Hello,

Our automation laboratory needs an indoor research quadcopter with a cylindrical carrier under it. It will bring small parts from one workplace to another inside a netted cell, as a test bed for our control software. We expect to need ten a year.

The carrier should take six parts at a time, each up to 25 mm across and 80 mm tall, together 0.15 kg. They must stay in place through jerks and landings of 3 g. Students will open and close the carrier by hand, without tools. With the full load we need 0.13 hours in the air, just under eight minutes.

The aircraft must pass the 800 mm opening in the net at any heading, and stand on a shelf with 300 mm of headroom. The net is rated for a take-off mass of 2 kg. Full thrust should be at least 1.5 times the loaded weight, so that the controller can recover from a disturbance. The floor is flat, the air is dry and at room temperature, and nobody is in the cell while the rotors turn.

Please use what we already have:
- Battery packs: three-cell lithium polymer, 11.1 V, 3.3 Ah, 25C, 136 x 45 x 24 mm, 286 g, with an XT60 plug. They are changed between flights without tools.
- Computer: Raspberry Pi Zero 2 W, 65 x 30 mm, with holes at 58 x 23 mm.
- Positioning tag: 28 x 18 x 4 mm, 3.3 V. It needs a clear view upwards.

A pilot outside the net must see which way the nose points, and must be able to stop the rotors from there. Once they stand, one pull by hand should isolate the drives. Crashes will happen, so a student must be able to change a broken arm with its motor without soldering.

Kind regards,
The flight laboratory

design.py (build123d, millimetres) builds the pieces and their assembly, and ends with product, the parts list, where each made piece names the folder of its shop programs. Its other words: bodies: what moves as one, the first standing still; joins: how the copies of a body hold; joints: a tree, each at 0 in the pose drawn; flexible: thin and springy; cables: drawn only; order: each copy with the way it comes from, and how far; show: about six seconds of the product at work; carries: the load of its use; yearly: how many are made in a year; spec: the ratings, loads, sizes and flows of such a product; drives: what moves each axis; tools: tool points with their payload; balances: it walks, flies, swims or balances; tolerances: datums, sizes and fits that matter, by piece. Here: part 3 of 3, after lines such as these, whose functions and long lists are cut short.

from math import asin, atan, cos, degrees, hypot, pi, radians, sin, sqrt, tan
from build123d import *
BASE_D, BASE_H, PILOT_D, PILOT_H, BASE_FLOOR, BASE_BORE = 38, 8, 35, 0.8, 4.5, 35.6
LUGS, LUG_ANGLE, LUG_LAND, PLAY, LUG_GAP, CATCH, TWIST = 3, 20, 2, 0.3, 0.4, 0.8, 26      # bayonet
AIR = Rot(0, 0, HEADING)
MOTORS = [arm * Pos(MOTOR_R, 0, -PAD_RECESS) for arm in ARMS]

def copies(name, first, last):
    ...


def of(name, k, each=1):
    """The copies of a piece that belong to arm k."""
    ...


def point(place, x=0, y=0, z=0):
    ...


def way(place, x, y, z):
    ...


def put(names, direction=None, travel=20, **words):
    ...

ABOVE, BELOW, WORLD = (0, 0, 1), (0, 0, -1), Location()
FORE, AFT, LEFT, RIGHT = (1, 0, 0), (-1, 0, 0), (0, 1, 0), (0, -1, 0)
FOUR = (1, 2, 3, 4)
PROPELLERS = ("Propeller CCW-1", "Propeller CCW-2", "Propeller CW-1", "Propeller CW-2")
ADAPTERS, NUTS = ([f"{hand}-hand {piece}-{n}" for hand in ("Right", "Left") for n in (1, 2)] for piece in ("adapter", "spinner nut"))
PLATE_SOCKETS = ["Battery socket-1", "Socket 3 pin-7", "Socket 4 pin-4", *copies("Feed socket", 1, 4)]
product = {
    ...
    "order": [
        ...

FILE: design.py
        {"group": "roof", "steps": [
            put("Top plate-1"), put("Red lamp-1", ABOVE), put(copies("Spacer", 1, 4), BELOW), put(copies("Board screw with nylon patch", 5, 8), ABOVE),
            put("Onboard computer-1", BELOW), put(copies("Board screw with nylon patch", 9, 12), BELOW),
            put("Foam tape-4", ABOVE), put("Positioning tag-1", ABOVE)]},
        {"group": "mount", "steps": [
            put("Mount-1"), put(copies("Carrier insert", 1, 4), ABOVE), put(copies("Carrier insert", 5, 8), BELOW), put("Cradle pad-1", ABOVE, 35)]},
        {"group": "lid", "steps": [
            put("Collar-1"), put(copies("Carrier insert", 9, 12), ABOVE), put("Lid-1", ABOVE), put(copies("Lid screw with nylon patch", 5, 8), ABOVE),
            put("Lid pad-1", BELOW, 35)]},
        {"group": "cup", "steps": [put("Cup-1"), put("Liner-1", ABOVE, 85)]},
        # All sockets are soldered on the bare, preheated plate; from here on nothing is soldered
        put("Bottom plate-1"), put(PLATE_SOCKETS, ABOVE),
        put("@mount", BELOW), put(copies("Mount screw with nylon patch", 1, 4), ABOVE),
        put(copies("Damping pad", 1, 4) + copies("Foam tape", 1, 3), ABOVE), put("@controller", ABOVE),
        put(["Telemetry radio-1", "Aerial-1"], ABOVE, 30), put(["Voltage alarm-1", "Radio receiver-1"], ABOVE, 30),
        *[step for k in FOUR for step in (put(f"@arm {k}", ABOVE, 55), put(of("Leg screw with thread lock", k, 2), BELOW, 40))],
        # Each speed controller's two plugs go down through the way in its arm's head
        *[step for k in FOUR for step in (put(f"@speed controller {k}", ABOVE), *[put(n, ABOVE) for n in of("Bullet plug", k, 3)])],
        put(copies("Inner cable tie", 1, 4) + copies("Outer cable tie", 1, 4), in_place="tied"),
        put(copies("Feed plug", 1, 4), ABOVE),
        # The roof is held up on its service loops while lamp and computer are plugged in
        put(copies("Plug 3 pin", 1, 7) + copies("Plug 4 pin", 1, 4), ABOVE, 45),
        put("@roof", ABOVE), put(copies("Top screw with thread lock", 1, 16), ABOVE),
        put(["Serial bridge-1", "Service lead hank-1", "Signal lead hank-1", "Lamp coupling-1", "Service plug-1"], RIGHT, 70),
        put(["Hank tie-1", "Service lead tie-1"], in_place="tied"),
        put("@lid", BELOW), put(copies("Lid screw with nylon patch", 1, 4), BELOW, 40),
        # The strap has hung open in the mount's windows since the bench, and is only closed here
        put("Battery-1", way(AIR, *FORE), 170), put("Strap-1", in_place="tied"),
        put("Balance plug-1", AFT), put("Alarm plug-1", way(AIR, *FORE)),
        put("@cup", BELOW, turn={"at": [0, 0, 0], "axis": [0, 0, 1], "angle": -TWIST}),
        put(list(PROPELLERS), ABOVE), put(NUTS, ABOVE),
        put("Battery plug-1", path=[[0, 0, 10], point(AIR, x=50)]),       # last, with the kill switch set
    ],
    "show": [{"light": True, "seconds": 0.5},
             *[{"move": {f"rotor {k}": 360 * n for k, n in zip(FOUR, turns)}, "seconds": seconds, "steady": True}
               for turns, seconds in (((1, 1, 1, 1), 1), ((5, 5, 5, 5), 1.5), ((8, 8, 10, 10), 1.5), ((11, 13, 13, 15), 1.5))]],
    "spec": {"grams": 1400, "volts": 11.1, "watts": 240, "run_hours": 0.13, "size": [None, None, 249],
             # Full thrust of each rotor
             "loads": [{"on": f"Motor base-{k}", "newtons": 8, "way": list(ABOVE), "at": point(MOTORS[k - 1], z=BASE_FLOOR)} for k in FOUR]},
}
